**Five-finger robotic hand, right-hand version**

**Who needs it and why**
- Builders of robot arms and humanoids whose machines handle tools, packs and household objects shaped for people.
- A two-jaw gripper drops round things and cannot work a handle.

**What it must do**
- Both segments of every finger and of the thumb bend. The fingers close one by one; the thumb also swings across the palm.
- Press with 10 N at each fingertip and 15 N at the thumb's tip.
- Carry 3 kg, also lying on the palm (30 N).
- Hold a 66 mm drinks can.
- Close an empty finger within 1.5 s.
- Keep its grip when the emergency stop cuts the supply, and restart without letting go.
- Survive a knock on an open finger, from front or back, with the drive unharmed.
- Allow one finger to be exchanged without dismantling the others.

**Limits**
- Open: 215 mm long, 155 mm wide with the thumb out, 65 mm thick.
- Mass: 700 g.
- Indoor use, IP20.

**What it fits**
- The arm's hollow spigot: 45 mm outside, 37 mm inside, 9 mm long.
- A 2.5 mm dowel in the spigot's end, 20.4 mm behind the axis.
- Six radial M3 threads at 60° steps, 6 mm above the arm's shoulder; the first is 16° from the front, away from the thumb.
- 24 V, at most 60 W, and RS485, through one four-pin plug inside the spigot.

**Volume and cost**
- 400 hands a year.
- Factory cost: €2,500 a hand.
- Tooling: €30,000 in all.
- Processes and suppliers are open.

---

**1. Eleven joints, but not eleven motors**

Two joints in each finger and three in the thumb make eleven. A 12 × 50 mm gearmotor weighs 27 g. One per joint would add 135 g to a hand that already sums to about 630 g, and break the 700 g limit. So there are six drives: one per finger, and two for the thumb. A link bends each outer segment along with the inner one.

The motors cannot sit in the fingers, because a finger's inner segment is 39.5 mm between joints and the motor is 50 mm long. All six sit in the palm, so no cable crosses a joint.

**2. Holding a grip with the power off**

- With the finger straight, 10 N acts 66.5 mm from the knuckle. There the outer joint turns 1.08 times as fast, so the drive feels 66.5 + 1.08 × 27 = 96 mm, or 0.96 N m.
- A tendon over a pulley of 7.5 mm radius, wound on an equal drum, would carry 128 N. The motor gives 3.8 mN m, so it would need about 316:1 at 80 % efficiency, and a brake in each drive.
- A 6-32 UNC screw has a lead angle of 4.8°, well under its friction angle, and locks itself. It replaces both the brake and most of the gearing.

With a 25:1 head the screw gets 3.8 × 25 × 0.8 = 76 N mm. At 0.4 N mm per newton that is 190 N of thrust, and 285 N at the current limit. The thrust ball bearing is rated 830 N static.

The lever at the knuckle is 6.8 mm open and 5.15 mm closed:
- Open: 1.29 N m against 0.96 needed.
- Closed: 0.98 N m against 0.57 needed.

The stroke is 10 mm. At 640 rpm the rod moves 8.5 mm/s and closes the finger in 1.2 s, or about 1.3 s with starting.

**3. A finger that gives when it is knocked**

A locked screw would take every blow. The drive link therefore only pushes: its crank pin lies in the near end of a slot with 4 mm of travel. A knock on the finger's back runs the pin along the slot and folds the finger by 4 / 7.5 rad, about 30°. Two springs bring it back. A knock on an open finger's pad presses the crank pin on an anvil of the finger base, past the screw.

The crank pin spans 10.4 mm between the cheeks. At 285 N on the 3 mm link it bends at about 410 MPa, so it is a hardened dowel.

**4. The link that bends the fingertip**

A flat bronze link crosses from the palm side of the knuckle to the back of the middle joint. It turns 85° at the knuckle into 91° at the middle joint. A second motor is longer than the segment, and a belt would need a tensioner, which the link does without.

**5. One finger, one module**

The finger base carries the knuckle and also houses the screw, rod and bearing. A finger with its drive is built and tried on the bench, then held by four M2 screws. It is 7075 aluminium, because guide walls only 0.9 mm thick stand round the rod.

**6. A thumb too short for a motor**

- **Flexion.** The screw stands on the swing axis. In line below it, the motor would make the hand about 40 mm longer, past the 215 mm limit, so it stands beside the screw and drives through two equal spur gears. The rod pulls a steel lever with 139 N: 2.07 N m open and 1.50 flexed, against 1.09 and 0.73 for 15 N.
- **Swing.** A second screw lies across the palm and turns a 7.1 mm crank. It gives 233 N × 4.86 mm = 1.13 N m at the open end. 15 N at 64 mm takes 0.96.

**7. Covers that carry load**

The palm is a rigid PC-ABS carrier with a 1.1 mm TPE skin. Ribs and three posts lead the palm load into the frame and the thumb's housing. The back shell is milled: the tooling budget goes to the palm and the four kinds of rubber pad, and the shell then needs only soft jaws.

**8. Electronics**

The 36 mm wrist board fits inside the 37 mm spigot. Six motors at 0.4 A take 57.6 W, and the logic about 0.5 W. A capacitor keeps the logic alive while the positions are stored.

**How the pieces are made**

- **Finger and thumb segments, thumb carrier, bases, housings, drive plates, frame, back shell:** milled aluminium. At 1,600 finger segments of each kind a year, casting tools would take tooling money and the pin bores would still need reaming.
- **Collar:** turned 6061.
- **Links:** phosphor bronze, laser cut and reamed. They are flat, so no forming tool is needed.
- **Screws and key pins:** turned 303 stainless.
- **Rods:** turned phosphor bronze, which runs on the steel thread without a separate nut.
- **Gears:** hobbed and hardened 42CrMo4.
- **Thumb lever and swing crank:** 42CrMo4, laser cut and reamed; the lever's fork is milled.
- **Pad plates and spring arm:** laser cut from sheet.
- **Bushes:** turned phosphor bronze.
- **Springs:** close wound, with a hook at each end.
- **Palm cover:** injection moulded in two shots, with draft on its sides, ribs and posts.
- **Pads:** compression-moulded NBR, keyed or studded and bonded.
- **Boards:** FR4, etched and reflowed; the three through-hole sockets are soldered afterwards.
- **Bought:** gearmotors, bearings, hardened pins, polymer bushes, shims, screws, inserts, connectors.

**Order of assembly**

1. Press the dowels into the frame, screw it to the collar, and fit the boards and harness.
2. Build each finger drive: rod with link, key pin, washer, screw, bearing, motor on its plate.
3. Pin the finger together, hook in its springs, join it to its base, and bond the pads.
4. Lead each finger's cable to the front, screw the finger on from behind, and plug it in.
5. Build both thumb drives, picking a shim for the end play; close the thumb and set it between them.
6. Screw the thumb module on from the front, then hook in the swing spring, which lies in front of one screw.
7. Store the zeros. Fit the palm cover, then the back shell.

To exchange a finger, take off the shell and the palm cover, pull its plug and undo four screws.

**Check against the brief**

- **Joints and separate motions:** met.
- **10 N at the fingertips:** met by calculation; the least reserve is 0.3 N m, open, for pin friction and springs.
- **15 N at the thumb:** met by calculation in flexion. Swing isn't shown: it keeps only about 0.16 N m for friction at the open end, and at a friction of 0.15 the bushes and crank pin take about 0.14. The rest must be summed, and the gearhead's ratio raised if need be, before release. To be tested.
- **3 kg:** met by calculation for a load hung in the four hooked fingers, which carry 40 N at 10 N each; a load held by friction alone is to be tested. Pinched against the thumb's 15 N it needs a friction of 29.4 / 30 = 0.98, which rubber may not give, so a grip against the palm must be worked out before release.
- **30 N on the palm:** to be tested; estimated movement is 0.14 mm.
- **66 mm can:** to be tested. The knuckles lie 25.5 mm behind the palm's face, so 58.5 mm of a 76 mm finger is used before the can's crown, and the tips hook only a little past it. That is the price of the thumb drives' depth. The friction this hold needs must be worked out first; if it is too high, the finger segments must grow.
- **Closing in 1.5 s:** met, 1.3 s.
- **Grip without power:** met by calculation, 4.8° of lead against a friction angle of 8.5° at a friction of 0.15; the greased threads are to be tested under vibration. **Restart without letting go:** to be tested; the hold-up is estimated at 80 ms.
- **Knocks on an open finger:** from the front, to be tested; from the back, not met. The slot and the anvil keep them off the screw, but a blow on the back that folds the finger past about 30° does reach it, and with so little holding the finger open, an ordinary knock goes that far. Before release the crank pin must move from the finger's cheeks to a crank of its own on the knuckle pin, which only pushes the finger and lets it fold all the way to a stop on its base; a longer slot would run the link into the finger's web and out of the closed fist. Room for this crank must still be shown, and knocks from both sides must be tested.
- **Exchange of one finger:** met.
- **Size:** met, 192 × 138 × 57 mm of 215 × 155 × 65.
- **Mass:** the pieces sum to about 630 g; inside 700 g, to be weighed.
- **Spigot, dowel, screws, plug and RS485:** met, with a 45 H7 socket 9.5 mm deep, the dowel's hole at 20.4 mm, six holes at 60° and a four-pin socket. **60 W:** 58 W at the nominal 0.4 A, which leaves 3 % for the bridges' tolerance; this must be checked, and the current limit lowered to suit.
- **IP20:** to be tested; the joints are open and greased.
- **Cost and tooling:** not costed, so €2,500 and €30,000 stay open until suppliers have quoted. Shared drive parts, flat links and milling without dedicated tools serve them.

Weak spots that stay open; the buyer must still be asked whether his use allows them:
- The thumb has no give; about 63 N sideways on its tip is estimated to reach a bearing's static rating.
- A partly closed finger that is hit on its pad loads its screw.
- An open finger folds under 0.15 to 0.2 N on its back.
- Below 45° of swing the controller ends flexion at 32° of its 45°, because the thumb's pad would otherwise meet the palm's notch.

One change is not yet in the model: it still has the crank pin in the finger's cheeks.

design.py (build123d, millimetres) builds the pieces and their assembly, and ends with product, the parts list, where each made piece names the folder of its shop programs. Part 1 of 3:

FILE: design.py
"""Five-finger dexterous right hand: six drives, eleven joints, 24 V and RS485."""

import functools
import math

from build123d import *


# ---- Wrist collar
COLLAR_D, COLLAR_H, COLLAR_EDGE = 57, 13, 0.6
SOCKET_D, SOCKET_DEPTH, COLLAR_BORE = 45, 9.5, 26  # 45 H7 for the arm's hollow spigot
RADIAL_COUNT, RADIAL_FIRST, RADIAL_Z = 6, -16, 6  # counted from the front toward the thumb
RADIAL_BORE_D, RADIAL_BORE_DEPTH, RADIAL_MOUTH_D = 5.8, 4.2, 7
CLOCKING_Y, CLOCKING_DEPTH = 20.4, 2.8  # hole in the socket's floor for the spigot's 2.5 dowel
COLLAR_HOLLOW, HOLLOW_ANGLES = (3.8, 11), (13.5, 24.5, 35.5, 46.5)  # blind holes that lighten the rim: diameter and depth, and their places past each radial hole
FOOT_SCREWS = [(-17, -4.3), (17, -4.3), (-14, 10), (14, 10)]
CLEAR_M2, CLEAR_M3, SINK_M3, HEAD_M3 = 2.2, 3.4, 7.2, 6.72
BLIND_M2, PLATE_TAP = (5.5, 6.5), (4.7, 5.4)  # tapped and drilled depth

# ---- Palm covers. Rows: z, half width, palm face y, back face y, corner radius. Depths
PALM_ROWS = [(11, 32.6, -25.9, 22.5, 12), (21, 35.4, -26.1, 21.9, 12), (31, 37.9, -25.9, 21.3, 12), (42, 39.8, -25.5, 20.6, 11.6),
             (53, 41.1, -25.2, 20, 11.2), (64, 41.9, -25, 19.6, 10.8), (76, 42.3, -25, 19.1, 10.4), (87, 42.3, -24.4, 18.3, 10),
             (98, 42.3, -21.8, 17.1, 10), (109, 42.3, -16.6, 15.4, 9.6)]
PARTING_Y, SEAM, SIDE_DRAFT, MOULD_DRAFT, CROWN = -1, 0.3, 3, 0.7, 1
PALM_Z, HEEL_R = COLLAR_H + SEAM, 3.5
CORE_DRAFT = 0.5
SKIN, CARRIER_WALL, SHELL_WALL, SHELL_FLOOR, SHELL_ROOT_R = 1.1, 1.4, 1.2, 1.6, 2.6
PALM_RIM = [(44, 105.2), (41, 104.6), (38.6, 102.3), (20.2, 103), (17.6, 106.8), (3, 107.3), (0, 104.2)]  # x, z of one half
NOTCH = [(14.3, 53.3), (38.6, 53.3), (41, 54), (47, 54), (47, 83.5), (37.4, 77.8), (32.4, 76.6), (14.3, 76.6)]
NOTCH_R, NOTCH_LIP, NOTCH_WALL = 2, (-24, 35), [(37, 54.7), (41, 54.7), (42.1, 79), (37, 76.5)]  # lip: y where its bevel starts, and angle
SHELL_RIM_Z, SHELL_RIM_RISE, SHELL_DIP = 105.2, 12, (106.2, 77, 6.2)  # dip behind the knuckles: z, width and corner radius
SHELF_Z, SHELF_Y = 101.3, -8.6  # dust wall in front of the finger bases
# Three cross-shaped posts take the grip from the palm to the frame and to the swing housing's guide and deck, and ribs bring it to them
POST_W, FRAME_POST, GUIDE_POST, DECK_POST_Z = 4.6, (0.8, 65.5), (-7, 84.6), 86.4
PALM_RIB_T, LONG_RIB_X, LONG_RIB_Y, CROSS_RIB_Z, CROSS_RIB_Y = 1.1, 1.8, -14.5, (33, 45.5, 58), -19.6
RIB_ROOT_R = CARRIER_WALL / 2  # where ribs, posts, bosses and the dust wall meet the carrier's wall
GROOVE_R, CROSS_ARM = 0.36, 1.7
PALM_GROOVES = [((-33.4, 96.3), (0, 100), (33.1, 96.7)), ((-33.4, 93.2), (0, 97), (30.9, 93.8)), ((-33.4, 90.1), (0, 94), (29.1, 90.7)),
                ((-30.4, 87.9), (0, 91), (27.5, 88)), ((-28.7, 85.2), (0, 88), (26.9, 85)),
                ((-33.3, 85.1), (-31.3, 57), (-25.9, 30.4)), ((-29.5, 73.4), (-28, 53), (-23.4, 30.4)), ((-26.2, 75.6), (-25.1, 53), (-20.9, 30.4)),
                ((-22.7, 75.6), (-22.3, 53), (-18.4, 30.4)), ((-19, 75.6), (-19.5, 53), (-15.9, 30.4)), ((-15.1, 75.6), (-16.7, 53), (-13.4, 30.4))]
PALM_CROSSES = [(-29.6, 75.6), (-23.3, 27.1), (12.9, 22.5), (30.1, 86.9)]
SIDE_SCREWS, TOP_SCREW, RIB_SCREW = [(-37.2, 63.5), (36.8, 49.5)], (20.6, 93.6), (-18.8, 23.5)  # each where a driver passes the drives
PALM_SCREWS = [*SIDE_SCREWS, TOP_SCREW, RIB_SCREW]
PALM_BOSS_D, INSERT_D, INSERT_L = 5.8, 3, 4
SHELL_SCREWS = [(-20.2, 89), (20.2, 89), (-19.1, 38), (19.1, 38)]
SHELL_PAD_D, SHELL_BORE_D, SHELL_SEAT = 7.4, 4.4, 1.6

# ---- Palm frame
FRAME_FRONT, FRAME_BACK, RIB_Y, RIB_W, RIB_BOSS_D = -2.5, 0.5, 14.2, 1.8, 4.6
FOOT_HALF, FOOT_FRONT, FOOT_H, FOOT_NOTCH = 22, -7, 5, (20, 1.6)  # notch for the harness's plug: width and depth
FOOT_HOLLOW = (22, 1.5)  # between its rear screws: width, and the floor that stays
FRAME_EDGE = [(FOOT_HALF, COLLAR_H), (FOOT_HALF, 27.5), (32.5, 28.5), (37.2, 47), (37.9, 66), (39.2, 76)]
FRAME_EAR_R, EAR_FILLET = 2.2, 1.3  # round the side screws of the palm cover
FRAME_WINDOWS, WINDOW_R = [(-16.3, 16.3, 21.5, 28.5), (-16.3, 8, 21.5, 62), (-16.3, 16.3, 34.5, 62), (-16.3, -3, 50, 70.5), (3, 16.3, 71, 78),
                           (-33.5, -22.5, 48.5, 64), (-30.5, -22.5, 31, 41.5), (-35, -22.5, 71, 78.5), (22.5, 33.5, 55, 75), (22.5, 28, 31, 42),
                           (-6, 6, 87.5, 98.5)], 2.6  # x from, x to, z from, z to

# ---- Fingers, each about its knuckle: x along the pins, -y the pad side, z to the tip. Side views are (y, z)
KNUCKLE_Y = FRAME_BACK
FINGERS = {"index": (31, 112.3, 2), "middle": (10.5, 115.3, 0.5), "ring": (-10.5, 115.3, -0.5), "little": (-31, 112.3, -2)}  # x, z, lean
KNUCKLE_RANGE, PROXIMAL_L, DISTAL_L = 85, 39.5, 36.8
PIN_D, SPRING_PIN_D, RUN, SIDE_PLAY = 2.5, 2, 0.03, 0.2
BUSH_D, BUSH_L, BUSH_FLANGE, BUSH_OVERSIZE = 4, 3, (5.4, 0.35), 0.02
LUG_W, FORK_W, SLOT_W = 9.6, 10.4, 2.2
BOSS_R, BOSS_AT, ROOT_R, ROOT_AT, CHEEK_R, CHEEK_Y, EDGE_R = 8.5, (1.3, 0), 6.7, (0.4, 0), 4.9, 0.6, 1
PROXIMAL_HALF = (8.45, 7.1)  # at the knuckle and at the middle joint
WEB_Z, CHANNEL_FLOOR = (7.2, 33.3), 4.6
LUG_R, LUG_BACK_Y, LUG_CREST_Y, LUG_NECK_W, LUG_NECK_Z = 6.3, 3, 0.8, 8, 3.2
BASE_W, BASE_FRONT, BASE_STEP, CRADLE_R = 13, -8.3, -11, 9.1
BASE_SLOT_Z, BASE_SLOT_SLOPE = -3.1, 39
BASE_SCREW_X, BASE_SCREW_Z, BASE_PAD, FRAME_GAP = 6.4, (-14, -30.8), (16.8, 3.4, 2.4), 0.5  # pad: width, thickness, and length past its screws
TONGUE_R, TONGUE_AT, TONGUE_NECK_W, TONGUE_NECK_Z, TONGUE_HUB_R, TONGUE_SLOT_Z = 5.2, (0.65, -0.55), 7.4, -1.8, 2.8, -0.8
DISTAL_HALF, NOSE_R, BACK_R = (7.3, 5), 4.8, 2
DISTAL_SEAT, DISTAL_BACK, SHOULDER_GAP = ((-3.6, 4.9), (1.2, DISTAL_L)), 4, 0.35
MIDDLE_STOP = 92.5  # folded so far, the distal segment's shoulders lie flat on the proximal's cheeks
KEY_W, KEY_PLAY = 7, 0.1  # the pads' keys
DISTAL_KEY = (8, 28, 3)  # from z, to z, floor y
LINK_T, LINK_W, LINK_EYE_R = 2, 2.4, 2.15
LINK_A, LINK_B = (-3.6, -2.3), (2.5, -3.2)  # in the base, and in the distal segment
# Two extension springs in each proximal segment pull its link back, and so keep pins, thread and thrust bearing on their gripping flanks
SPRING_WIRE, SPRING_D, SPRING_COILS, SPRING_FREE_L, SPRING_X = 0.5, 3.9, 25, 16.1, 3.1  # lengths count between the pins' centres
INITIAL_TENSION = 1.4  # newtons, wound into the close coils of these springs and the swing's
SPRING_ANCHOR, SPRING_STATION = (2, 8.6), 29  # in the proximal segment, and along the link

# ---- Pads. Rows: distance along the seat, half width, height
RIBBED_Z, RIBBED_ROWS, RIBBED_BEVELS = 7.5, [(0, 7.5, 3.5), (27.3, 6.4, 3.1)], (5, 2.3)
RIB_GROOVES, RIB_PITCH, RIB_SPAN, PAD_GROOVE_R, PAD_LIP = 8, 1.33, (6.8, 24.3), 0.26, 0.6
# A plate under each ribbed pad shuts the channel, and lies in a recess that is closed at both ends
PAD_PLATE_ROWS, PAD_PLATE_T, PAD_PLATE_R, PAD_STUDS, PAD_STUD_D = [(1, 6.6), (26, 5.9)], 1, 1.3, [(0, 6), (0, 21)], 3
TIP_PAD_ROWS, TIP_PAD_L = [(0, 6.1, 1.3), (7, 6.1, 2.9), (14, 6.05, 4), (21, 5.75, 4.5), (27.2, 5.35, 4.3)], 33
SPIRAL_TURNS, SPIRAL_START, SPIRAL_PITCH, SPIRAL_AT = 4.15, (0.7, 1.3), (1.02, 2), 22.4

# ---- Finger crank, in the finger's frame
CRANK_R, CRANK_OPEN, DRIVE_Y, DRIVE_LINK_L, DRIVE_LINK_T, DRIVE_LINK_W, DRIVE_EYE_R = 7.5, -25, 6.8, 14.5, 3, 3.2, 2.3
PIN_ACCESS_D = 2.8
# The drive link only pushes: a knock on a finger's back runs the crank pin along the link's slot and folds the finger, and its springs bring it back.
# An open finger's crank pin lies on an anvil of the base, which takes a knock on the pad past the screw
GIVE, GIVE_W, GIVE_FROM, ANVIL_Y, ANVIL_Z, ANVIL_FILLET, GUIDE_END_Z = 4, 2.6, 0.4, 8.9, -3.8, 1.6, -2

# ---- Screw drives. Each lies about its screw, with z = 0 at the rod's pin when the rod is drawn in
ROD_D, ROD_L, ROD_HEAD, CLEVIS_DEPTH, ROD_THREAD_L, ROD_DRILL_L, ROD_PLAY, ROD_EDGE = 7, 17.7, 2.6, 2.7, 15.3, 16.5, 0.05, 0.6
KEY_Z, KEY_HEAD, KEY_GAP, KEYWAY_W, KEYWAY_FLOOR, OVERTRAVEL = -5, (4, 2.5), 0.1, 2.6, 2.35, 0.1  # the key's head is its drive's pilot in the frame
SCREW_D, SCREW_LEAD = 3.5, 25.4 / 32  # 6-32 UNC: a lead angle of 4.8 degrees, which locks itself
SCREW_TIP_Z, SCREW_ROOT_Z, SCREW_RELIEF, SCREW_COLLAR, SCREW_PLAY = -3.3, -18, (2.5, 1.3), (9.6, 1.2), 0.02
THRUST_BEARING, THRUST_RACE, THRUST_WASHER, END_PLAY = (5, 10, 4), 1.1, (7.1, 9.9, 0.5), 0.05  # F5-10M: bore, outside, height
GUIDE_HALF, GUIDE_FRONT, POCKET_R, POCKET_FRONT, SPIGOT_H = 4.4, 1.7, 6.2, -16.7, 0.6
# A finger's screw has the bearing behind its collar and a washer before it; the thumb's screws have a bearing on each side
FINGER_SEAT_Z = SCREW_ROOT_Z - SCREW_COLLAR[1] - THRUST_BEARING[2]
FINGER_FLOOR_Z = SCREW_ROOT_Z + END_PLAY + THRUST_WASHER[2]
SHIM, SHIMMED_PLAY = (5, 10, 0.3), 0.01  # a thumb drive's shim is picked from 0.1 to 0.5, in steps of 0.02, to leave an end play of 0 to 0.02
THUMB_COLLAR_Z = SCREW_ROOT_Z - THRUST_BEARING[2] - SHIMMED_PLAY
THUMB_SEAT_Z = THUMB_COLLAR_Z - SCREW_COLLAR[1] - THRUST_BEARING[2] - SHIM[2]
MOTOR_PLATE_T, MOTOR_PLATE_SCREW, MOTOR_PLATE_LOBE_R = 2, (6.5, -4.6), 2
FINGER_MOTOR_Z = FINGER_SEAT_Z - SPIGOT_H - MOTOR_PLATE_T
# The thumb's motors lie beside their screws, on +x, and turn them through two like spur gears
MODULE, PRESSURE_ANGLE, BACKLASH, GEAR_TEETH, GEAR_T = 0.5, 20, 0.06, 25, 2
GEAR_CENTRES = MODULE * GEAR_TEETH
GEAR_PLATE_T, GEAR_PLATE_SCREW, GEAR_PLATE_LOBE_R, GEAR_PLATE_R, MOTOR_GAP = 2.9, (5.6, 4.25), 2.7, 6.8, 0.25
PLATE_BEARING, PLATE_LIP = (3, 7, 3), (6, 0.4)  # 683; the lip that it is pressed against
GEAR_PLATE_Z = THUMB_SEAT_Z - SPIGOT_H - GEAR_PLATE_T

# ---- Gearmotors: two-stage planetary head, 12 mm coreless motor and encoder, held by a pilot and two face screws
MOTOR_D, GEARHEAD_L, ARMATURE_L, ENCODER, LEAD_EXIT = 12, 17, 29, (10, 4), 2
MOTOR_L = GEARHEAD_L + ARMATURE_L + ENCODER[1]
PILOT_D, PILOT_L, FACE_SCREW_R, FACE_SCREW_D, FACE_SCREW_DEPTH = 6, 1.5, 4.5, 1.6, 3.5
SHAFT_D, SHAFT_FLATS, SHAFT_Z, TANG_SLOT = 3, 2, (1.8, 5.5), (2.05, 3.7)  # the flats run between those heights over the motor's face
TANG_GAP = 0.5  # a finger's screw stands clear of the shaft's shoulder and tip, so that no thrust reaches the gearhead
SUNK_HEADS, SUNK_UNDER = {1.6: (3, 1), 2: (3.8, 1.2)}, 0.1  # ISO 14581: diameter and height; the cones run out at 3.6 and 4.4, and lie so far under the face
THUMB_MOTOR_Z = GEAR_PLATE_Z + PILOT_L
GEAR_Z = THUMB_MOTOR_Z - SHAFT_Z[0] - GEAR_T

# ---- Thumb. The carrier lies about the swing axis at the height of the flexion axis; the segments have a finger's frame
SWING_X, SWING_Y, FLEX_Z, FLEX_X, THUMB_RISE = 22.3, -15.3, 65.1, 17, 5
SWING_RANGE, FLEX_RANGE, THUMB_L, THUMB_TIP_L, THUMB_W = 90, 45, 28.5, 27, 16
CARRIER_W, CARRIER_Z, CARRIER_CORNER, CARRIER_NOSE_R, CARRIER_LOBE_R, CARRIER_CHIN = 12, (-8.8, 4.7), 5.4, 5.3, 2.4, 14
HEEL_FACE, HEEL_SPAN, OPEN_STOP = 4.3, (3, 6.5), -2  # the thumb's back rail meets the carrier's heel at that flexion
BARREL_Z, BARREL_SEAM, BARREL_NECK_D, BARREL_EDGE = (-11.6, 9.5), 0.5, 11, 0.8
SQUARE, SQUARE_TOP, ROD_BORE_TOP, PIN_WAY_D = 6, 18, 3.4, 2.7
LOWER_BUSH, UPPER_BUSH, JOURNAL_PLAY, CARRIER_PLAY = (9, 10, 4.5, 12, 0.5), (5, 6, 4, 10, 0.5), 0.04, 0.1  # bore, outside, length, flange's diameter and height
LEVER_SLOT_W, LEVER_SAW, SLOT_END = 4.3, (28, -0.5, 26.5), (4.2, -9.4)  # saw cut: x, z, radius; the hole that blunts its run-out: diameter, z
GREASE_PORT, STEP_NICK, PORT_D, OIL_HOLE = (2.4, -3.5), (8.5, 0.7), 1.6, (0.8, -10.8)
THUMB_SEAT, THUMB_BACK = ((-5.55, 6.5), (-4.1, 26.7)), ((6.8, 6), (5.85, 28.7))
THUMB_END, THUMB_CROWN_Y, THUMB_END_R = 33.2, -6.1, (4, 5)
THUMB_SCREWS = [(4.8, 6.4), (-2.1, 17)]
THUMB_RAILS = [[(-8, 5.4), (-4.1, 7.3), (-1.7, 13.5), (-0.3, 16.6), (-0.3, 22.2), (-8, 22.2)],
               [(9, HEEL_FACE), (3.9, HEEL_FACE), (2.7, 5.7), (2.7, 8.6), (4.7, 16), (5, 19.4), (9, 19.4)]]
THUMB_TAIL_Z, THUMB_KEY, THUMB_HEAD_BORE, THUMB_PIN_DEPTH = 8.9, (11, 20, 3, 0.8), (4.1, 2), 2.3
THUMB_LINK_A, THUMB_LINK_B, THUMB_LINK_BOW, THUMB_LINK_W = (-3.9, 3.7), (3.2, -2.2), 1.2, 2.8
THUMB_TIP_HALF, THUMB_TIP_SEAT, THUMB_TIP_BACK = (7.4, 5.4), ((-3.3, 4.7), (4.3, THUMB_TIP_L)), 5.85
THUMB_TONGUE_R, THUMB_TONGUE_AT, THUMB_BACK_R = 5, (0.85, -0.3), 1.2
THUMB_SHOULDER = [(-3.6, 4.7), (1.2, 5.1), (6, 2.2)]
THUMB_RECESS, THUMB_WINDOW = [(1.9, 3), (1.9, 6.6), (3.1, 6.6), (4.8, 3)], [(-1, 8.9), (2.4, 7.6), (1.6, 10.6)]
THUMB_RECESS_W, THUMB_RECESS_R = 11.2, 0.55
THUMB_TIP_KEY = (8, 17, 2.2)
THUMB_PAD_ROWS, THUMB_PAD_BEVELS = [(0, 7, 5.1), (10, 6.9, 5), (19.9, 6.6, 3.9)], (3.4, 0.4)
THUMB_TIP_PAD_ROWS, THUMB_TIP_PAD_L, THUMB_TIP_PAD_AT = [(0, 6.7, 2.8), (6, 6.4, 3.9), (12, 6, 4.4), (16.4, 5.6, 4.3)], 22.4, 1.2

# ---- Thumb drives, in the carrier's frame
MOUNT_Y, EAR_T = FRAME_FRONT - SWING_Y, 3.3
# Flexion: a rod on the swing axis pulls a lever down
LEVER_R, LEVER_RISE, LEVER_T, LEVER_HUB_R, LEVER_TAIL_R, FLEXION_LINK_L = 12.4, 32, 4, 3.1, 2.1, 11.7
LEVER_SEAT_W, LEVER_OVERRUN = LEVER_T - 0.06, 3  # the thumb's halves squeeze the ground lever; its notch clears the thumb link so many degrees past full flexion
BRACKET_WEB, BRACKET_EAR_X, BRACKET_FOOT_Z, BRACKET_FILLET, BRACKET_BORE = 3.5, 10.7, -27, 2.6, 7.4
BRACKET_SCREWS, BRACKET_DOWEL = [(8.3, -14.6), (8.3, -24.5)], (0, -19.5)
# Swing: a rod across the palm pushes a crank on the carrier's square
SWING_CRANK_R, SWING_CRANK_T, SWING_HUB_R, SWING_EYE_R, SWING_LINK_L, SWING_ROD_Y = 7.1, 4, 5.6, 2.6, 21, 5.7
ARM_T, ARM_R, ARM_ANGLE, ARM_HUB_R, ARM_W, ARM_HOLE_D, ARM_PLAY = 0.8, 9.5, 160, 5.2, 3, 1.2, 0.15  # the spring's arm, under the crank
SWING_CRANK_Z = BARREL_Z[1] + ARM_T
SWING_ROD_Z = SWING_CRANK_Z + SWING_CRANK_T + (DRIVE_LINK_T + SIDE_PLAY) / 2
SPINE_T, SPINE_END, ROOF_Z, DECK_R, EAR_W = 2.7, 12.2, 19.7, 4.6, 5
SWING_SCREWS, SWING_DOWEL = [(9.7, 13.7), (9.7, 19.9), (-35, 9.3)], (-11.5, SWING_ROD_Z)
# An extension spring pulls each of the thumb's axes open, and so keeps its eyes, thread and thrust bearing on their gripping flanks
SWING_SPRING, THUMB_SPRING = (0.5, 3.8, 61, 36.4), (0.4, 3.2, 15, 9.4)  # wire, outside, coils, free length
THUMB_TENSION = 1.1  # newtons, wound into the thumb spring's close coils
STUD_D, STUD_NECK, STUD_RIDGES = 2, (1, 0.8, 1.2), 0.04  # DIN 1469; neck: diameter, width, and its middle from the free end
SWING_STUD_L, THUMB_STUD_L = 8, 6
SWING_STUD, STUD_LUG, STUD_LUG_FILLET, STUD_HOLE_DEPTH = (-50.8, -1.7, 7.4), 4.2, 1.6, 3.3  # the neck's middle, under a lug of the swing housing
THUMB_STUD, THUMB_HOOK, THUMB_HOOK_PIN, THUMB_HOOK_R = (0.3, 10), (17.7, -0.9), (1.5, 6), 1.65  # in the rear half's side view, and on the thumb link

# ---- Boards. The main board's x and y are the hand's x and z
BOARD_T, BOARD_BOSS, BOARD_TAP = 1.6, (5, 2.5), (3.5, 4.5)
MAIN_BOARD, MAIN_BOARD_AT, MAIN_BOARD_R, POST_NOTCH_W = (48, 42), (-9.6, 49.5), 2, 6
MAIN_HOLES = [(-14, -4.5), (21, -18), (-18.4, 18), (21, 18)]
# All sockets are on its front; the fingers' stand in a row along its lower edge, mouths up
FINGER_SOCKETS = {name: (x, -16.5) for name, x in (("index", -9), ("middle", 11), ("ring", 1), ("little", -19))}
THUMB_SOCKETS = {"swing": (-9.6, 18), "flexion": (0.6, 18)}
MAIN_LINK_AT, WRIST_LINK_AT, SUPPLY_AT = (-9.2, 7.4), (0, -8.3), (0, 6.7)
WRIST_BOARD_D, WRIST_HOLES = 36, [(-8, -12.8), (8, -12.8), (-8, 12.8), (8, 12.8)]
SH_SOCKET, PH_SOCKET, PH_SIDE_SOCKET, XH_SOCKET = (8, 2.9, 4.25), (13.9, 4.5, 6), (13.9, 4.8, 7.6), (12.4, 5.75, 7)  # JST series SH, PH and XH
PLUG_WALL, PLUG_FLOOR, PLUG_PROUD = 0.5, 1.2, 2
LEAD_D, LEAD_BEND, HARNESS_D, HARNESS_BEND, HARNESS_AT = 1.5, 4.8, 2.6, 8, (-4, -12.5)
LOOP_Y, LOOP_TOP, CROSSING_Y = -18.3, 48.7, -4.6  # the finger leads' service loops, and where two of them cross the frame's front

LEAD_IN, DOWEL_L, DOWEL_DEPTH, DOWEL_SLOT = 0.3, 6, 4.2, (3.3, 2.52)
PRESS = 0.008  # the interference of a bearing's outer ring
TIGHT, SLIP, EASY = -0.02, 0.01, 0.03  # a hole that grips a pin, a hole that slides over it, and a seat that takes a part by hand
UP = (Align.CENTER, Align.CENTER, Align.MIN)
DOWN = (Align.CENTER, Align.CENTER, Align.MAX)


# ======== Sketches and bodies that several pieces share

def tan(degrees):
    return math.tan(math.radians(degrees))


def polar(radius, degrees):
    return radius * math.cos(math.radians(degrees)), radius * math.sin(math.radians(degrees))


def turned(point, degrees):
    return polar(math.hypot(*point), math.degrees(math.atan2(point[1], point[0])) + degrees)


def mirrored(half):
    """A whole outline from its +x half."""
    return [*half, *[(-x, y) for x, y in reversed(half) if x]]


def outline(points, plane=Plane.XY, radius=0):
    with BuildSketch(plane) as sketch:
        with BuildLine():
            Polyline(*points, close=True)
        make_face()
        if radius:
            fillet(sketch.vertices(), radius)
    return sketch.sketch


def belt(a, ra, b, rb):
    """Two circles and the room between their tangents."""
    way, spread = math.degrees(math.atan2(b[1] - a[1], b[0] - a[0])), math.degrees(math.acos((ra - rb) / math.dist(a, b)))
    on = lambda centre, r, angle: Vector(centre) + Vector(polar(r, way + angle))
    with BuildSketch() as sketch:
        with BuildLine():
            ThreePointArc(on(a, ra, spread), on(a, ra, 180), on(a, ra, -spread))
            Line(on(a, ra, -spread), on(b, rb, -spread))
            ThreePointArc(on(b, rb, -spread), on(b, rb, 0), on(b, rb, spread))
            Line(on(b, rb, spread), on(a, ra, spread))
        make_face()
    return sketch.sketch


def nearest(shapes, *points):
    return [shapes.sort_by_distance(Vector(p))[0] for p in points]


def turning(profile):
    """A body of revolution about z from (radius, z) points."""
    return Solid.revolve(outline(profile, Plane.XZ).face(), 360, Axis.Z)


def bore(plane, d, depth, tip=False, mouth=0.0):
    """The room of a hole that enters at the plane's origin against its normal, with a drill point and a chamfered mouth if asked."""
    r = d / 2
    top = [(r + mouth, 0), (r, -mouth)] if mouth else [(r, 0)]
    return plane.location * turning([(0, 0), *top, (r, -depth), (0, -depth - tip * r / tan(70))])


def tapped(plane, d, pitch, depth, drilled):
    """The room of a blind thread and of the drilled hole under it."""
    r = (d - pitch) / 2
    return plane.location * turning([(0, 0), (d / 2, 0), (d / 2, -depth), (r, -depth), (r, -drilled), (0, -drilled - r / tan(70))])


def groove(body, points, way, radius):
    """The room of a half-round groove, where rays from the points meet a body."""
    way = Vector(way)
    path = Edge.make_spline([body.find_intersection_points(Axis(point, way))[0][0] - way * 0.03 for point in points])
    return Solid.sweep(Face(Wire.make_circle(radius, Plane(path @ 0, x_dir=(path % 0).cross((path % 0).cross(way)), z_dir=path % 0))), path)


def sink_d(d, under=0):
    return d + 2 * (SUNK_HEADS[d][1] + SUNK_UNDER + under)


def sunk_hole(plane, d, depth, under=0):
    """The room of a countersunk screw whose head ends just under the plane, or so much further."""
    return bore(plane, d + 0.2, depth, mouth=(sink_d(d, under) - d - 0.2) / 2)


def facing(origin, normal):
    return Plane(origin, z_dir=normal)


def seat_plane(seat):
    """A pad's frame on a segment's seat: x across, y along the seat, z out of it."""
    (y0, z0), (y1, z1) = seat
    return Plane((0, y0, z0), x_dir=(1, 0, 0), z_dir=(0, z0 - z1, y1 - y0))


def along(line, z):
    """The point of a side view's straight line at that z."""
    (y0, z0), (y1, z1) = line
    return y0 + (y1 - y0) * (z - z0) / (z1 - z0), z


PROXIMAL_SEAT = ((ROOT_AT[0] - ROOT_R, 0), (CHEEK_Y - CHEEK_R, PROXIMAL_L))
RIBBED_SEAT = (along(PROXIMAL_SEAT, RIBBED_Z), PROXIMAL_SEAT[1])
PAD_PLATE_PLACE = seat_plane(RIBBED_SEAT).location * Pos(0, 0, -PAD_PLATE_T)
THUMB_PIN_A = turned((THUMB_LINK_A[1], -THUMB_LINK_A[0]), THUMB_RISE)


def rod_pin(crank, offset, link):
    """How far along its line, which lies at that offset, a rod's pin stands when its link reaches a crank pin ahead."""
    return crank[1] - math.sqrt(link**2 - (offset - crank[0]) ** 2)


def lever_tip(flexion):
    return tuple(Vector(FLEX_X, 0) + Vector(polar(LEVER_R, 180 - LEVER_RISE + flexion)))[:2]


CRANK, SWING_PIN, ARM_EYE = polar(CRANK_R, CRANK_OPEN), polar(SWING_CRANK_R, 90 + SWING_RANGE / 2), polar(ARM_R, ARM_ANGLE)
PROXIMAL_PINS = [*[(point, PIN_D + TIGHT) for point in ((0, 0), CRANK, (0, PROXIMAL_L))], (SPRING_ANCHOR, SPRING_PIN_D + EASY)]
ROD_PIN_Z = rod_pin(CRANK, DRIVE_Y, DRIVE_LINK_L)
STROKE = rod_pin(turned(CRANK, KNUCKLE_RANGE), DRIVE_Y, DRIVE_LINK_L) - ROD_PIN_Z
FLEXION_PIN_Z, FLEXION_HOME_Z = [rod_pin(lever_tip(flexion), 0, FLEXION_LINK_L) for flexion in (0, FLEX_RANGE)]
SWING_HOME_X = rod_pin(SWING_PIN[::-1], SWING_ROD_Y, SWING_LINK_L)
# The drives' frames in a finger's and in the carrier's
FINGER_DRIVE = Pos(0, DRIVE_Y, ROD_PIN_Z)
FLEXION_DRIVE = Location((0, 0, FLEXION_HOME_Z), (0, 0, 180))
SWING_DRIVE = Plane((SWING_HOME_X, SWING_ROD_Y, SWING_ROD_Z), x_dir=(0, 0, 1), z_dir=(1, 0, 0)).location
SWING_KEY = (SWING_HOME_X + KEY_Z, SWING_ROD_Z)
BASE_SCREWS = [(side * BASE_SCREW_X, z) for z in BASE_SCREW_Z for side in (-1, 1)]


def finger_place(name):
    x, z, lean = FINGERS[name]
    return Location((x, KNUCKLE_Y, z), (0, lean, 0))


def on_frame(name, x, z):
    """A point of a finger's frame as the hand's (x, z)."""
    point = (finger_place(name) * Pos(x, 0, z)).position
    return point.X, point.Z


# ======== Wrist and palm

def make_wrist_collar():
    r, edge = COLLAR_D / 2, COLLAR_EDGE
    with BuildPart() as collar:
        revolve(outline([(SOCKET_D / 2 + edge, 0), (r - edge, 0), (r, edge), (r, COLLAR_H - edge), (r - edge, COLLAR_H), (COLLAR_BORE / 2, COLLAR_H),
                         (COLLAR_BORE / 2, SOCKET_DEPTH), (SOCKET_D / 2, SOCKET_DEPTH), (SOCKET_D / 2, edge)], Plane.XZ), Axis.Z)
        for angle in radial_angles():
            way = Vector(*polar(1, angle))
            with Locations(facing(way * r + Vector(0, 0, RADIAL_Z), way)):
                CounterSinkHole(RADIAL_BORE_D / 2, RADIAL_MOUTH_D / 2, RADIAL_BORE_DEPTH, 90)
                Hole(CLEAR_M3 / 2, 7)
        with Locations(*[facing((x, y, SOCKET_DEPTH), (0, 0, -1)) for x, y in FOOT_SCREWS]):
            CounterSinkHole(CLEAR_M3 / 2, SINK_M3 / 2, COLLAR_H - SOCKET_DEPTH, 90)
        with Locations(*[(x, y, COLLAR_H) for x, y in WRIST_HOLES]):
            Hole(1, COLLAR_H - SOCKET_DEPTH)
        add(bore(facing((0, CLOCKING_Y, SOCKET_DEPTH), (0, 0, -1)), PIN_D + SLIP, CLOCKING_DEPTH), mode=Mode.SUBTRACT)
        add([bore(facing(point, (0, 0, -1)), *COLLAR_HOLLOW, tip=True) for point in collar_hollows()], mode=Mode.SUBTRACT)
    return collar.part


def radial_angles():
    return [RADIAL_FIRST - 90 + k * 360 / RADIAL_COUNT for k in range(RADIAL_COUNT)]


def collar_hollows():
    return [(*polar((COLLAR_D + SOCKET_D) / 4, angle + past), 0) for angle in radial_angles() for past in HOLLOW_ANGLES]


def palm_section(row, side, wall, past):
    """Half a section through the palm (side -1) or the back (side 1), a wall further in."""
    z, half, front, back, corner = row
    face_y = (back if side > 0 else front) - side * wall
    edge_y, rim_y = face_y - side * CROWN, PARTING_Y - side * past
    x_at = lambda y: half - wall - tan(SIDE_DRAFT) * side * (y - PARTING_Y)
    with BuildSketch(Plane.XY.offset(z)) as section:
        with BuildLine():
            Polyline((x_at(edge_y), edge_y), (x_at(rim_y), rim_y), (-x_at(rim_y), rim_y), (-x_at(edge_y), edge_y))
            ThreePointArc((-x_at(edge_y), edge_y), (0, face_y), (x_at(edge_y), edge_y))
        make_face()
        fillet(section.vertices().group_by(Axis.Y)[-1 if side > 0 else 0], corner - wall)
    return section.sketch


@functools.cache
def palm_body(side, wall=0.0, floor=None, heel=None):
    """The solid inside one cover's face; with a wall it runs past the parting, so that a cover is one body less another."""
    floor, heel = wall if floor is None else floor, heel or HEEL_R - wall
    with BuildPart() as body:
        loft([palm_section(row, side, wall, wall) for row in PALM_ROWS])
        slope = tan(MOULD_DRAFT) if side < 0 or wall else 0
        split(bisect_by=facing((0, PARTING_Y, PALM_Z + floor), (0, -side * slope, 1)))
        bottom = body.faces().sort_by(Axis.Z)[0]
        fillet(bottom.edges().sort_by(Axis.Y, reverse=side < 0)[1:], heel)
    return body.part


@functools.cache
def palm_openings():
    """What is cut from the palm cover along its pull: all above the rim, and the thumb's notch."""
    with BuildSketch(Plane.XZ.offset(-8)) as rim:
        add(outline(mirrored([(0, 120), (44, 120), *PALM_RIM])))
        fillet(rim.vertices().filter_by(lambda v: 0.1 < abs(v.X) < 43), 2.2)
        fillet(nearest(rim.vertices(), PALM_RIM[-1]), 1)
    with BuildPart() as above:
        extrude(rim.sketch.moved(Pos(0, 0, 25 * tan(MOULD_DRAFT))), 38, dir=(0, -1, -tan(MOULD_DRAFT)))
    with BuildPart() as notch:
        floor = outline(NOTCH, Plane.XZ.offset(-8), NOTCH_R).face()
        walls = [Face(floor.outer_wire().offset_2d((depth - 32) * tan(MOULD_DRAFT))).moved(Pos(0, -depth, 0)) for depth in (0, 36)]
        loft(walls, ruled=True)
        lip = [Face(floor.outer_wire().offset_2d(rise * tan(NOTCH_LIP[1]))).moved(Pos(0, NOTCH_LIP[0] - 8 - rise, 0)) for rise in (-0.5, 3)]
        loft(lip, ruled=True)
    return above.part, notch.part


@functools.cache
def foot_opening():
    """The gap in the palm cover's floor for the harness and for the frame's foot, on whose front the floor bears."""
    half = [(FOOT_HALF + 1.3, 6), (FOOT_HALF + 0.5, FOOT_FRONT), (8, FOOT_FRONT), (7.6, -12)]
    with BuildPart() as gap:
        extrude(outline(mirrored(half), Plane.XY.offset(PALM_Z - 1)), 4.4, dir=(0, 0, 1))
    return gap.part


@functools.cache
def palm_ribs():
    """Ribs, dust wall, screw bosses and posts of the palm carrier, each running into its wall."""
    depth, spread = 26, 26 * tan(CORE_DRAFT)
    fin = lambda y, at, thickness: [(y - drop, at + side * (thickness / 2 + drop * tan(CORE_DRAFT))) for side, drop in ((-1, 0), (1, 0), (1, depth), (-1, depth))]
    cross = lambda x, z, arm, half: [(x + u, z + v) for k in range(4) for u, v in (turned(point, 90 * k) for point in ((arm, -half), (arm, half), (half, half)))]
    with BuildPart() as ribs:
        extrude(outline(fin(SHELF_Y, SHELF_Z, PALM_RIB_T), Plane.YZ), 45, both=True)
        extrude(outline([(x, y) for y, x in fin(LONG_RIB_Y, LONG_RIB_X, PALM_RIB_T)]), FRAME_POST[1], dir=(0, 0, 1))
        for z in CROSS_RIB_Z:
            extrude(outline(fin(CROSS_RIB_Y, z, PALM_RIB_T), Plane.YZ.offset(LONG_RIB_X)), 45, dir=(-1, 0, 0))
        for (x, z), y in ((FRAME_POST, FRAME_FRONT), (GUIDE_POST, SWING_Y + SWING_ROD_Y - GUIDE_HALF), ((SWING_X, DECK_POST_Z), SWING_Y - DECK_R)):
            loft([outline(cross(x, z, POST_W / 2 + more, PALM_RIB_T / 2 + more), Plane.XZ.offset(drop - y)) for drop, more in ((0, 0), (depth, spread))], ruled=True)
        for x, z in PALM_SCREWS:
            with Locations(facing((x, FRAME_FRONT, z), (0, -1, 0))):
                Cone(PALM_BOSS_D / 2, PALM_BOSS_D / 2 + spread, depth, align=UP)
                if (x, z) not in SIDE_SCREWS:
                    Cone(INSERT_D / 2, INSERT_D / 2 - spread, depth, align=UP, mode=Mode.SUBTRACT)
    return ribs.part


@functools.cache
def palm_room():
    """The room inside the palm carrier."""
    with BuildPart() as room:
        add(palm_body(-1, SKIN + CARRIER_WALL))
        add(palm_ribs(), mode=Mode.SUBTRACT)
        fillet(room.edges(Select.NEW), RIB_ROOT_R)
        add([bore(facing((x, PARTING_Y + 1, z), (0, 1, 0)), INSERT_D, PARTING_Y - FRAME_FRONT + INSERT_L + 2) for x, z in SIDE_SCREWS])
        with BuildSketch(Plane.XZ.offset(-FRAME_FRONT)):  # reliefs for the frame's ears
            with Locations(*SIDE_SCREWS):
                Rectangle(12, PALM_BOSS_D + 1)
        extrude(amount=FRAME_FRONT - FRAME_BACK)
    return room.part


@functools.cache
def palm_carrier_form():
    with BuildPart() as form:
        add(palm_body(-1, SKIN))
        split(bisect_by=Plane.XZ.offset(-PARTING_Y))
        add(palm_openings(), mode=Mode.SUBTRACT)
    return form.part


@functools.cache
def palm_skin_form():
    """The palm's outside with its grooves."""
    lines = [([Edge.make_three_point_arc(*points) @ (k / 14) for k in range(15)], GROOVE_R) for points in PALM_GROOVES]
    for x, z in PALM_CROSSES:
        lines += [([Vector(x + k * CROSS_ARM, z) for k in (-1, 0, 1)], GROOVE_R - 0.05), ([Vector(x, z + k * CROSS_ARM) for k in (-1, 0, 1)], GROOVE_R - 0.1)]
    with BuildPart() as form:
        add(palm_body(-1))
        add([groove(palm_body(-1), [(p.X, -30, p.Y) for p in points], (0, 1, 0), radius) for points, radius in lines], mode=Mode.SUBTRACT)
        add(palm_openings(), mode=Mode.SUBTRACT)
    return form.part


def make_palm_carrier():
    with BuildPart() as carrier:
        add(palm_carrier_form())
        add(palm_room(), mode=Mode.SUBTRACT)
        add(foot_opening(), mode=Mode.SUBTRACT)
    return carrier.part


def make_palm_skin():
    with BuildPart() as skin:
        add(palm_skin_form())
        add(palm_body(-1, SKIN), mode=Mode.SUBTRACT)
        add(foot_opening(), mode=Mode.SUBTRACT)
    return skin.part


def make_back_shell():
    with BuildPart() as room:
        add(palm_body(1, SHELL_WALL, SHELL_FLOOR, SHELL_ROOT_R))
        with Locations(*[facing((x, RIB_Y, z), (0, 1, 0)) for x, z in SHELL_SCREWS]):
            Cylinder(SHELL_PAD_D / 2, 8, align=UP, mode=Mode.SUBTRACT)
    with BuildPart() as shell:
        add(palm_body(1))
        add(room.part, mode=Mode.SUBTRACT)
        split(bisect_by=facing((0, PARTING_Y + SEAM, 0), (0, 1, 0)))
        split(bisect_by=facing((0, PARTING_Y, SHELL_RIM_Z), (0, tan(SHELL_RIM_RISE), -1)))
        with BuildSketch(Plane.XZ):
            with Locations((0, SHELL_DIP[0] + 10)):
                RectangleRounded(SHELL_DIP[1], 20, SHELL_DIP[2])
        extrude(amount=-25, mode=Mode.SUBTRACT)
        with Locations((0, 0, PALM_Z + 1)):
            Box(2 * FOOT_HALF + 1, 2 * RIB_Y + 1, 4, mode=Mode.SUBTRACT)
        with Locations(*[facing((x, RIB_Y + SHELL_SEAT + 8, z), (0, 1, 0)) for x, z in SHELL_SCREWS]):
            CounterBoreHole(CLEAR_M2 / 2, SHELL_BORE_D / 2, 8, 10)
    return shell.part


def frame_holes():
    """The frame's holes along y, as the hand's (x, z), by their use."""
    each = lambda *points: [on_frame(name, *p) for name in FINGERS for p in points]
    by_thumb = lambda *points: [(SWING_X + x, FLEX_Z + z) for x, z in points]
    return {"bases": each(*BASE_SCREWS), "keys": each((0, ROD_PIN_Z + KEY_Z)) + by_thumb(SWING_KEY),
            "dowels": each((0, BASE_SCREW_Z[0])) + by_thumb(SWING_DOWEL, BRACKET_DOWEL), "thumb": by_thumb(*SWING_SCREWS, *BRACKET_SCREWS),
            "board": [(MAIN_BOARD_AT[0] + x, MAIN_BOARD_AT[1] + y) for x, y in MAIN_HOLES]}


def make_palm_frame():
    holes, reach, top_z, foot_z = frame_holes(), BASE_PAD[0] / 2 + 0.2, BASE_STEP - FRAME_GAP, COLLAR_H + FOOT_H
    top = [on_frame("index", reach, top_z), on_frame("index", -reach - 1, top_z), on_frame("middle", reach, top_z), on_frame("middle", -reach, top_z)]
    with BuildPart() as frame:
        with BuildSketch(Plane.XZ.offset(-FRAME_BACK)):
            add(outline(mirrored(FRAME_EDGE + top)))
            with Locations(*SIDE_SCREWS):
                Circle(FRAME_EAR_R)
            offset(amount=EAR_FILLET)
            offset(amount=-EAR_FILLET)
        extrude(amount=FRAME_BACK - FRAME_FRONT, dir=(0, -1, 0))
        with Locations((0, (FOOT_FRONT + FRAME_BACK) / 2, COLLAR_H)):
            Box(2 * FOOT_HALF, FRAME_BACK - FOOT_FRONT, FOOT_H, align=UP)
        with Locations((0, FOOT_FRONT, COLLAR_H)):
            Box(FOOT_NOTCH[0], 2 * FOOT_NOTCH[1], FOOT_H, align=UP, mode=Mode.SUBTRACT)
        extrude(outline(NOTCH_WALL, Plane.XZ.offset(-FOOT_FRONT)), PARTING_Y - SEAM - FOOT_FRONT, dir=(0, 1, 0))
        with BuildSketch(Plane.XZ.offset(-RIB_Y)):  # the foot's back and the ribs, with round inside corners
            with Locations((0, COLLAR_H + FOOT_H / 2)):
                Rectangle(2 * FOOT_HALF, FOOT_H)
            with Locations((0, foot_z + FOOT_HOLLOW[1])):
                Rectangle(FOOT_HOLLOW[0], 2 * FOOT_H, mode=Mode.SUBTRACT)
            for high, low in zip(SHELL_SCREWS[:2], SHELL_SCREWS[2:]):
                add(belt(along((low, high), foot_z - 1.5), RIB_W / 2, high, RIB_W / 2))
            with Locations(*SHELL_SCREWS, RIB_SCREW):
                Circle(RIB_BOSS_D / 2)
            offset(amount=WINDOW_R)
            offset(amount=-WINDOW_R)
        extrude(amount=RIB_Y - FRAME_BACK)
        with BuildSketch(Plane.XZ.offset(-FRAME_FRONT)):
            with Locations(*holes["board"]):
                Circle(BOARD_BOSS[0] / 2)
        extrude(amount=BOARD_BOSS[1])
        with BuildSketch(Plane.XZ.offset(-FRAME_FRONT)):
            for left, right, low, high in FRAME_WINDOWS:
                with Locations(((left + right) / 2, (low + high) / 2)):
                    RectangleRounded(right - left, high - low, WINDOW_R)
            for points, d in ((PALM_SCREWS, CLEAR_M2), (holes["keys"], KEY_HEAD[0] + 2 * SLIP), (holes["dowels"], PIN_D + TIGHT), (holes["bases"] + holes["thumb"], 2)):
                with Locations(*points):
                    Circle(d / 2)
        extrude(amount=FRAME_FRONT - RIB_Y, mode=Mode.SUBTRACT)
        add([tapped(facing((x, RIB_Y, z), (0, 1, 0)), 2, 0.4, *BLIND_M2) for x, z in SHELL_SCREWS], mode=Mode.SUBTRACT)
        add([tapped(facing((x, FRAME_FRONT - BOARD_BOSS[1], z), (0, -1, 0)), 2, 0.4, *BOARD_TAP) for x, z in holes["board"]], mode=Mode.SUBTRACT)
        with Locations(*[(x, y, foot_z) for x, y in FOOT_SCREWS]):
            Cylinder(1.5, FOOT_H, align=DOWN, mode=Mode.SUBTRACT)
    return frame.part


# ======== Fingers

def cross_holes(*holes):
    """Holes along x: (side view point, diameter)."""
    with BuildPart() as drills:
        with BuildSketch(Plane.YZ):
            for point, d in holes:
                with Locations(point):
                    Circle(d / 2)
        extrude(amount=10, both=True)
    return drills.part


def lead_ins(point, d, width):
    """Chamfers on both mouths of a hole along x."""
    cone = turning([(0, 0.5), (d / 2 + LEAD_IN + 0.5, 0.5), (d / 2 - 0.1, -LEAD_IN - 0.1), (0, -LEAD_IN - 0.1)])
    return [facing((side * width / 2, *point), (side, 0, 0)).location * cone for side in (1, -1)]


def both_sides(sketch, width):
    """Cutters that leave that width standing inside a side view's outline."""
    return [Solid.extrude(Plane.YZ.offset(side * width / 2) * face, (side * 6, 0, 0)) for side in (1, -1) for face in sketch.faces()]


def opposite(point):
    return [point, (-point[0], -point[1])]


def lobed(screw, lobe_r):
    """The section of a drive's bearing pocket, with a lobe for each of its plate's screws."""
    with BuildSketch() as section:
        add([belt((0, 0), POCKET_R, point, lobe_r) for point in opposite(screw)])
    return section.sketch


def pocket_room(floor_z, seat_z, screw):
    """In a drive's frame: the pocket of the thrust bearings, and the threads of the plate that shuts it."""
    end = lambda x, y: facing((x, y, seat_z - SPIGOT_H), (0, 0, -1))
    return [bore(end(0, 0), THRUST_BEARING[1] + EASY, floor_z - seat_z + SPIGOT_H, mouth=LEAD_IN), *[tapped(end(*point), 2, 0.4, *PLATE_TAP) for point in opposite(screw)]]


def dowel_slot(x, y, z, depth, turn):
    """The room of a slot that clocks a drive on a dowel of the frame; it runs from y toward the back."""
    with BuildPart() as room:
        with BuildSketch(Plane.XZ.offset(-y)):
            with Locations((x, z)):
                SlotOverall(*DOWEL_SLOT, rotation=turn)
        extrude(amount=-depth)
    return room.part

def make_finger_base():  # the knuckle's lug, and behind it the guide and the bearing pocket of its drive
    (pad_w, pad_t, pad_past), (front_z, rear_z), crest = BASE_PAD, BASE_SCREW_Z, (LUG_CREST_Y, math.sqrt(LUG_R**2 - LUG_CREST_Y**2))
    pocket_z, guide_z, end_z = [ROD_PIN_Z + z for z in (POCKET_FRONT, GUIDE_FRONT, FINGER_SEAT_Z - SPIGOT_H)]
    slot = [(y, BASE_SLOT_Z - tan(BASE_SLOT_SLOPE) * (y + LUG_R)) for y in (-9, 4)]
    with BuildPart() as base:
        with BuildSketch(Plane.YZ) as side:
            with BuildLine():
                Polyline(crest, (LUG_BACK_Y, 0.8), (LUG_BACK_Y, BASE_STEP), (BASE_FRONT, BASE_STEP), (BASE_FRONT, -8), (-LUG_R, -6.4), (-LUG_R, 0))
                ThreePointArc((-LUG_R, 0), polar(LUG_R, 135), crest)
            make_face()
            fillet(nearest(side.vertices(), (LUG_BACK_Y, 0.8), (-LUG_R, -6.4)), 3.2)
            fillet(nearest(side.vertices(), crest), 1.5)
        extrude(amount=BASE_W / 2, both=True)
        with BuildSketch(mode=Mode.PRIVATE) as cradle:
            Circle(CRADLE_R)
        add(both_sides(cradle.sketch, LUG_W), mode=Mode.SUBTRACT)
        add(both_sides(outline([(-8, LUG_NECK_Z), (8, LUG_NECK_Z), (8, 8), (-8, 8)]), LUG_NECK_W), mode=Mode.SUBTRACT)
        for width, height, low, high in ((pad_w, pad_t, front_z - pad_past, BASE_STEP), (pad_w, pad_t, pocket_z, rear_z + pad_past),
                                         (2 * GUIDE_HALF, DRIVE_Y + GUIDE_HALF, pocket_z, guide_z)):
            with Locations((0, height / 2, low)):
                Box(width, height, high - low, align=UP)
        with BuildSketch(Plane.YZ) as anvil:  # the guide's walls run on to the open finger's crank pin
            add(outline([(0, guide_z), (ANVIL_Y, guide_z), (ANVIL_Y, ANVIL_Z), (LUG_BACK_Y, ANVIL_Z), (LUG_BACK_Y, GUIDE_END_Z), (0, GUIDE_END_Z)]))
            fillet(nearest(anvil.vertices(), (LUG_BACK_Y, ANVIL_Z)), ANVIL_FILLET)
            with Locations(CRANK):
                Circle(PIN_D / 2, mode=Mode.SUBTRACT)
        extrude(amount=GUIDE_HALF, both=True)
        extrude(outline([*slot, (4, 8), (-9, 8)], Plane.YZ), SLOT_W / 2, both=True, mode=Mode.SUBTRACT)
        extrude(Pos(0, DRIVE_Y, end_z) * lobed(MOTOR_PLATE_SCREW, MOTOR_PLATE_LOBE_R), pocket_z - end_z, dir=(0, 0, 1))
        add([FINGER_DRIVE * room for room in pocket_room(FINGER_FLOOR_Z, FINGER_SEAT_Z, MOTOR_PLATE_SCREW)], mode=Mode.SUBTRACT)
        add(bore(facing((0, DRIVE_Y, end_z), (0, 0, -1)), ROD_D, GUIDE_END_Z - end_z), mode=Mode.SUBTRACT)
        add(cross_holes(((0, 0), BUSH_D), (LINK_A, PIN_D + TIGHT)), mode=Mode.SUBTRACT)
        add(lead_ins((0, 0), BUSH_D, LUG_W) + lead_ins(LINK_A, PIN_D, LUG_W), mode=Mode.SUBTRACT)
        add([bore(facing((x, 0, z), (0, -1, 0)), CLEAR_M2, pad_t) for x, z in BASE_SCREWS], mode=Mode.SUBTRACT)
        add(bore(facing((0, 0, ROD_PIN_Z + KEY_Z), (0, -1, 0)), PIN_D + TIGHT, DRIVE_Y), mode=Mode.SUBTRACT)
        add(dowel_slot(0, 0, front_z, DRIVE_Y, 90), mode=Mode.SUBTRACT)
    return base.part


def make_bush():  # one reamer sizes both bushes of a joint in line once they are pressed home
    inner, outer, (flange_d, flange_t) = (PIN_D + RUN) / 2, (BUSH_D + BUSH_OVERSIZE) / 2, BUSH_FLANGE
    with BuildPart() as bush:
        revolve(outline([(inner, flange_t), (flange_d / 2, flange_t), (flange_d / 2, 0), (outer, 0), (outer, flange_t + LEAD_IN - BUSH_L),
                         (outer - LEAD_IN, flange_t - BUSH_L), (inner, flange_t - BUSH_L)], Plane.XZ), Axis.Z)
    return bush.part


def proximal_half(z):
    return along(((PROXIMAL_HALF[0], 0), (PROXIMAL_HALF[1], PROXIMAL_L)), z)[0]


def pad_plate_outline(play=0.0):
    (start, half), (end, end_half) = PAD_PLATE_ROWS
    return outline(mirrored([(half + play, start - play), (end_half + play, end + play)]), radius=PAD_PLATE_R + play)


def make_pad_plate():  # it stands on z = 0
    with BuildPart() as plate:
        extrude(pad_plate_outline(), PAD_PLATE_T, dir=(0, 0, 1))
        with Locations(*PAD_STUDS):
            Hole(PAD_STUD_D / 2)
    return plate.part


def make_proximal():
    with BuildPart() as segment:
        with BuildSketch(Plane.YZ) as side:
            add(belt(ROOT_AT, ROOT_R, (CHEEK_Y, PROXIMAL_L), CHEEK_R))
            with Locations(BOSS_AT):
                Circle(BOSS_R)
            fillet(nearest(side.vertices(), (-6, 5), (7, 6)), 5.5)
        extrude(amount=10, both=True)
        extrude(outline(mirrored([(proximal_half(z), z) for z in (-10, 46)]), Plane.XZ), 11, both=True, mode=Mode.INTERSECT)
        fillet([e for f in segment.faces().sort_by(Axis.X)[::len(segment.faces()) - 1] for e in f.edges()], EDGE_R)
        with BuildSketch(Plane.XZ):
            with Locations((0, WEB_Z[0] - 10), (0, WEB_Z[1] + 10)):
                Rectangle(FORK_W, 20)
        extrude(amount=11, both=True, mode=Mode.SUBTRACT)
        with Locations((0, CHANNEL_FLOOR, sum(WEB_Z) / 2)):
            Box(FORK_W, 12, 30, align=(Align.CENTER, Align.MAX, Align.CENTER), mode=Mode.SUBTRACT)
        extrude(PAD_PLATE_PLACE * pad_plate_outline(KEY_PLAY), 2 * PAD_PLATE_T, dir=seat_plane(RIBBED_SEAT).z_dir, mode=Mode.SUBTRACT)
        # The hole at LINK_A lets the link's pin be pressed in and driven out
        add(cross_holes(*PROXIMAL_PINS, (LINK_A, PIN_ACCESS_D)), mode=Mode.SUBTRACT)
        for point, d in PROXIMAL_PINS:
            add(lead_ins(point, d, 2 * proximal_half(point[1])), mode=Mode.SUBTRACT)
    return segment.part


def tongue_slot_floor(link_pin):
    return max(TONGUE_SLOT_Z, link_pin[1] + LINK_EYE_R + 0.3)


def end_segment(length, halves, seat, back, back_r, tongue, shoulder, link_pin, key):
    """A finger's or the thumb's last segment: a wedge with a round nose, and a slotted tongue for the fork before it."""
    (tongue_y, tongue_z), tongue_r = tongue
    with BuildPart() as segment:
        with BuildSketch(Plane.XZ) as plan:
            add(outline(mirrored([(halves[0], tongue_z), (halves[1], length)])))
            fillet(plan.vertices().group_by(Axis.Y)[-1], NOSE_R)
        extrude(amount=8, both=True)
        rear = ((tongue_y + tongue_r, tongue_z), (back, length))
        extrude(outline([along(seat, -2), along(seat, length + 1), along(rear, length + 1), along(rear, -2)], Plane.YZ), 9, both=True, mode=Mode.INTERSECT)
        fillet(segment.faces().sort_by(Axis.Y)[-1].edges().sort_by(Axis.Z)[1:], back_r)
        add(both_sides(shoulder, LUG_W), mode=Mode.SUBTRACT)
        extrude(outline([(-9, -3), (-9, 2), (0, 2), (0, -3)], Plane.YZ), 9, both=True, mode=Mode.SUBTRACT)
        with BuildSketch(Plane.YZ):
            with Locations((tongue_y, tongue_z)):
                Circle(tongue_r)
        extrude(amount=LUG_W / 2, both=True)
        with BuildSketch(mode=Mode.PRIVATE) as neck:
            add(outline([(-7, TONGUE_NECK_Z), (-7, -7), (7, -7), (7, TONGUE_NECK_Z)]))
            Circle(TONGUE_HUB_R, mode=Mode.SUBTRACT)
        add(both_sides(neck.sketch, TONGUE_NECK_W), mode=Mode.SUBTRACT)
        with Locations((0, 0, tongue_slot_floor(link_pin))):
            Box(SLOT_W, 16, 8, align=DOWN, mode=Mode.SUBTRACT)
        add(cross_holes(((0, 0), BUSH_D), (link_pin, PIN_D + TIGHT)), mode=Mode.SUBTRACT)
        add(lead_ins((0, 0), BUSH_D, LUG_W), mode=Mode.SUBTRACT)
        with BuildSketch(Plane.XZ.offset(-key[2])):  # the pocket for the pad's key
            with Locations((0, (key[0] + key[1]) / 2)):
                SlotOverall(key[1] - key[0], KEY_W, rotation=90)
        extrude(amount=8, mode=Mode.SUBTRACT)
    return segment.part


def make_distal():
    rear, front = [turned((along(PROXIMAL_SEAT, PROXIMAL_L + z)[0], z), -MIDDLE_STOP) for z in (0, -8)]
    with BuildSketch() as shoulder:
        add(outline([(front[0], -7), (8, -7), (8, 2.6), (rear[0], 2.6), rear, front]))
        with Locations((CHEEK_Y, 0)):
            Circle(CHEEK_R + SHOULDER_GAP)
    return end_segment(DISTAL_L, DISTAL_HALF, DISTAL_SEAT, DISTAL_BACK, BACK_R, (TONGUE_AT, TONGUE_R), shoulder.sketch, LINK_B, DISTAL_KEY)


def flat_link(holes, thickness, eye_r, width, bow=0.0):
    """A link along x with an eye round each reamed hole, given as (x, diameter)."""
    length = holes[-1][0]
    with BuildPart() as link:
        with BuildSketch() as blank:
            if bow:
                SlotArc(Edge.make_three_point_arc((0, 0), (length / 2, bow), (length, 0)), width)
            else:
                add(belt((0, 0), width / 2, (length, 0), width / 2))
            with Locations(*[(x, 0) for x, _ in holes]):
                Circle(eye_r)
            fillet(blank.vertices().filter_by(lambda v: 0.5 < v.X < length - 0.5 and abs(v.Y) > 0.5), 2.5)
            for x, d in holes:
                with Locations((x, 0)):
                    Circle(d / 2, mode=Mode.SUBTRACT)
        extrude(amount=thickness)
    return link.part


def eyes(length):
    return [(x, PIN_D + RUN) for x in (0, length)]


FINGER_LINK = (LINK_A, (LINK_B[0], PROXIMAL_L + LINK_B[1]))
THUMB_LINK = (THUMB_LINK_A, (THUMB_LINK_B[0], THUMB_L + THUMB_LINK_B[1]))
DRIVE_LINK = ((DRIVE_Y, ROD_PIN_Z), CRANK)
FLEXION_LINK = ((0, FLEXION_PIN_Z), lever_tip(0))
SWING_LINK = ((0, 0), (SWING_ROD_Y - SWING_PIN[1], SWING_PIN[0] - SWING_HOME_X))
SPRING_HOOK = tuple(Vector(LINK_A) + (Vector(FINGER_LINK[1]) - Vector(LINK_A)).normalized() * SPRING_STATION)[:2]
SPRING_L = math.dist(SPRING_ANCHOR, SPRING_HOOK)
COUPLING_HOLES = sorted([*eyes(math.dist(*FINGER_LINK)), (SPRING_STATION, SPRING_PIN_D + EASY)])


def make_coupling_link():
    return flat_link(COUPLING_HOLES, LINK_T, LINK_EYE_R, LINK_W)


GIVE_ENDS = [(DRIVE_LINK_L + x, 0) for x in (GIVE_FROM, GIVE)]


def make_drive_link():  # it pushes with the reamed end of its slot
    with BuildPart() as link:
        add(flat_link(eyes(DRIVE_LINK_L), DRIVE_LINK_T, DRIVE_EYE_R, DRIVE_LINK_W))
        extrude(belt((DRIVE_LINK_L, 0), DRIVE_EYE_R, GIVE_ENDS[1], DRIVE_EYE_R), DRIVE_LINK_T, dir=(0, 0, 1))
        with BuildSketch():
            add(belt(GIVE_ENDS[0], GIVE_W / 2, GIVE_ENDS[1], GIVE_W / 2))
            with Locations((DRIVE_LINK_L, 0)):
                Circle((PIN_D + RUN) / 2)
        extrude(amount=DRIVE_LINK_T, dir=(0, 0, 1), mode=Mode.SUBTRACT)
    return link.part


def make_swing_link():
    return flat_link(eyes(SWING_LINK_L), DRIVE_LINK_T, DRIVE_EYE_R, DRIVE_LINK_W)


def make_flexion_link():
    return flat_link(eyes(FLEXION_LINK_L), LINK_T, DRIVE_EYE_R, DRIVE_LINK_W)


THUMB_HOOK_HOLE_D = THUMB_HOOK_PIN[0] + 0.05
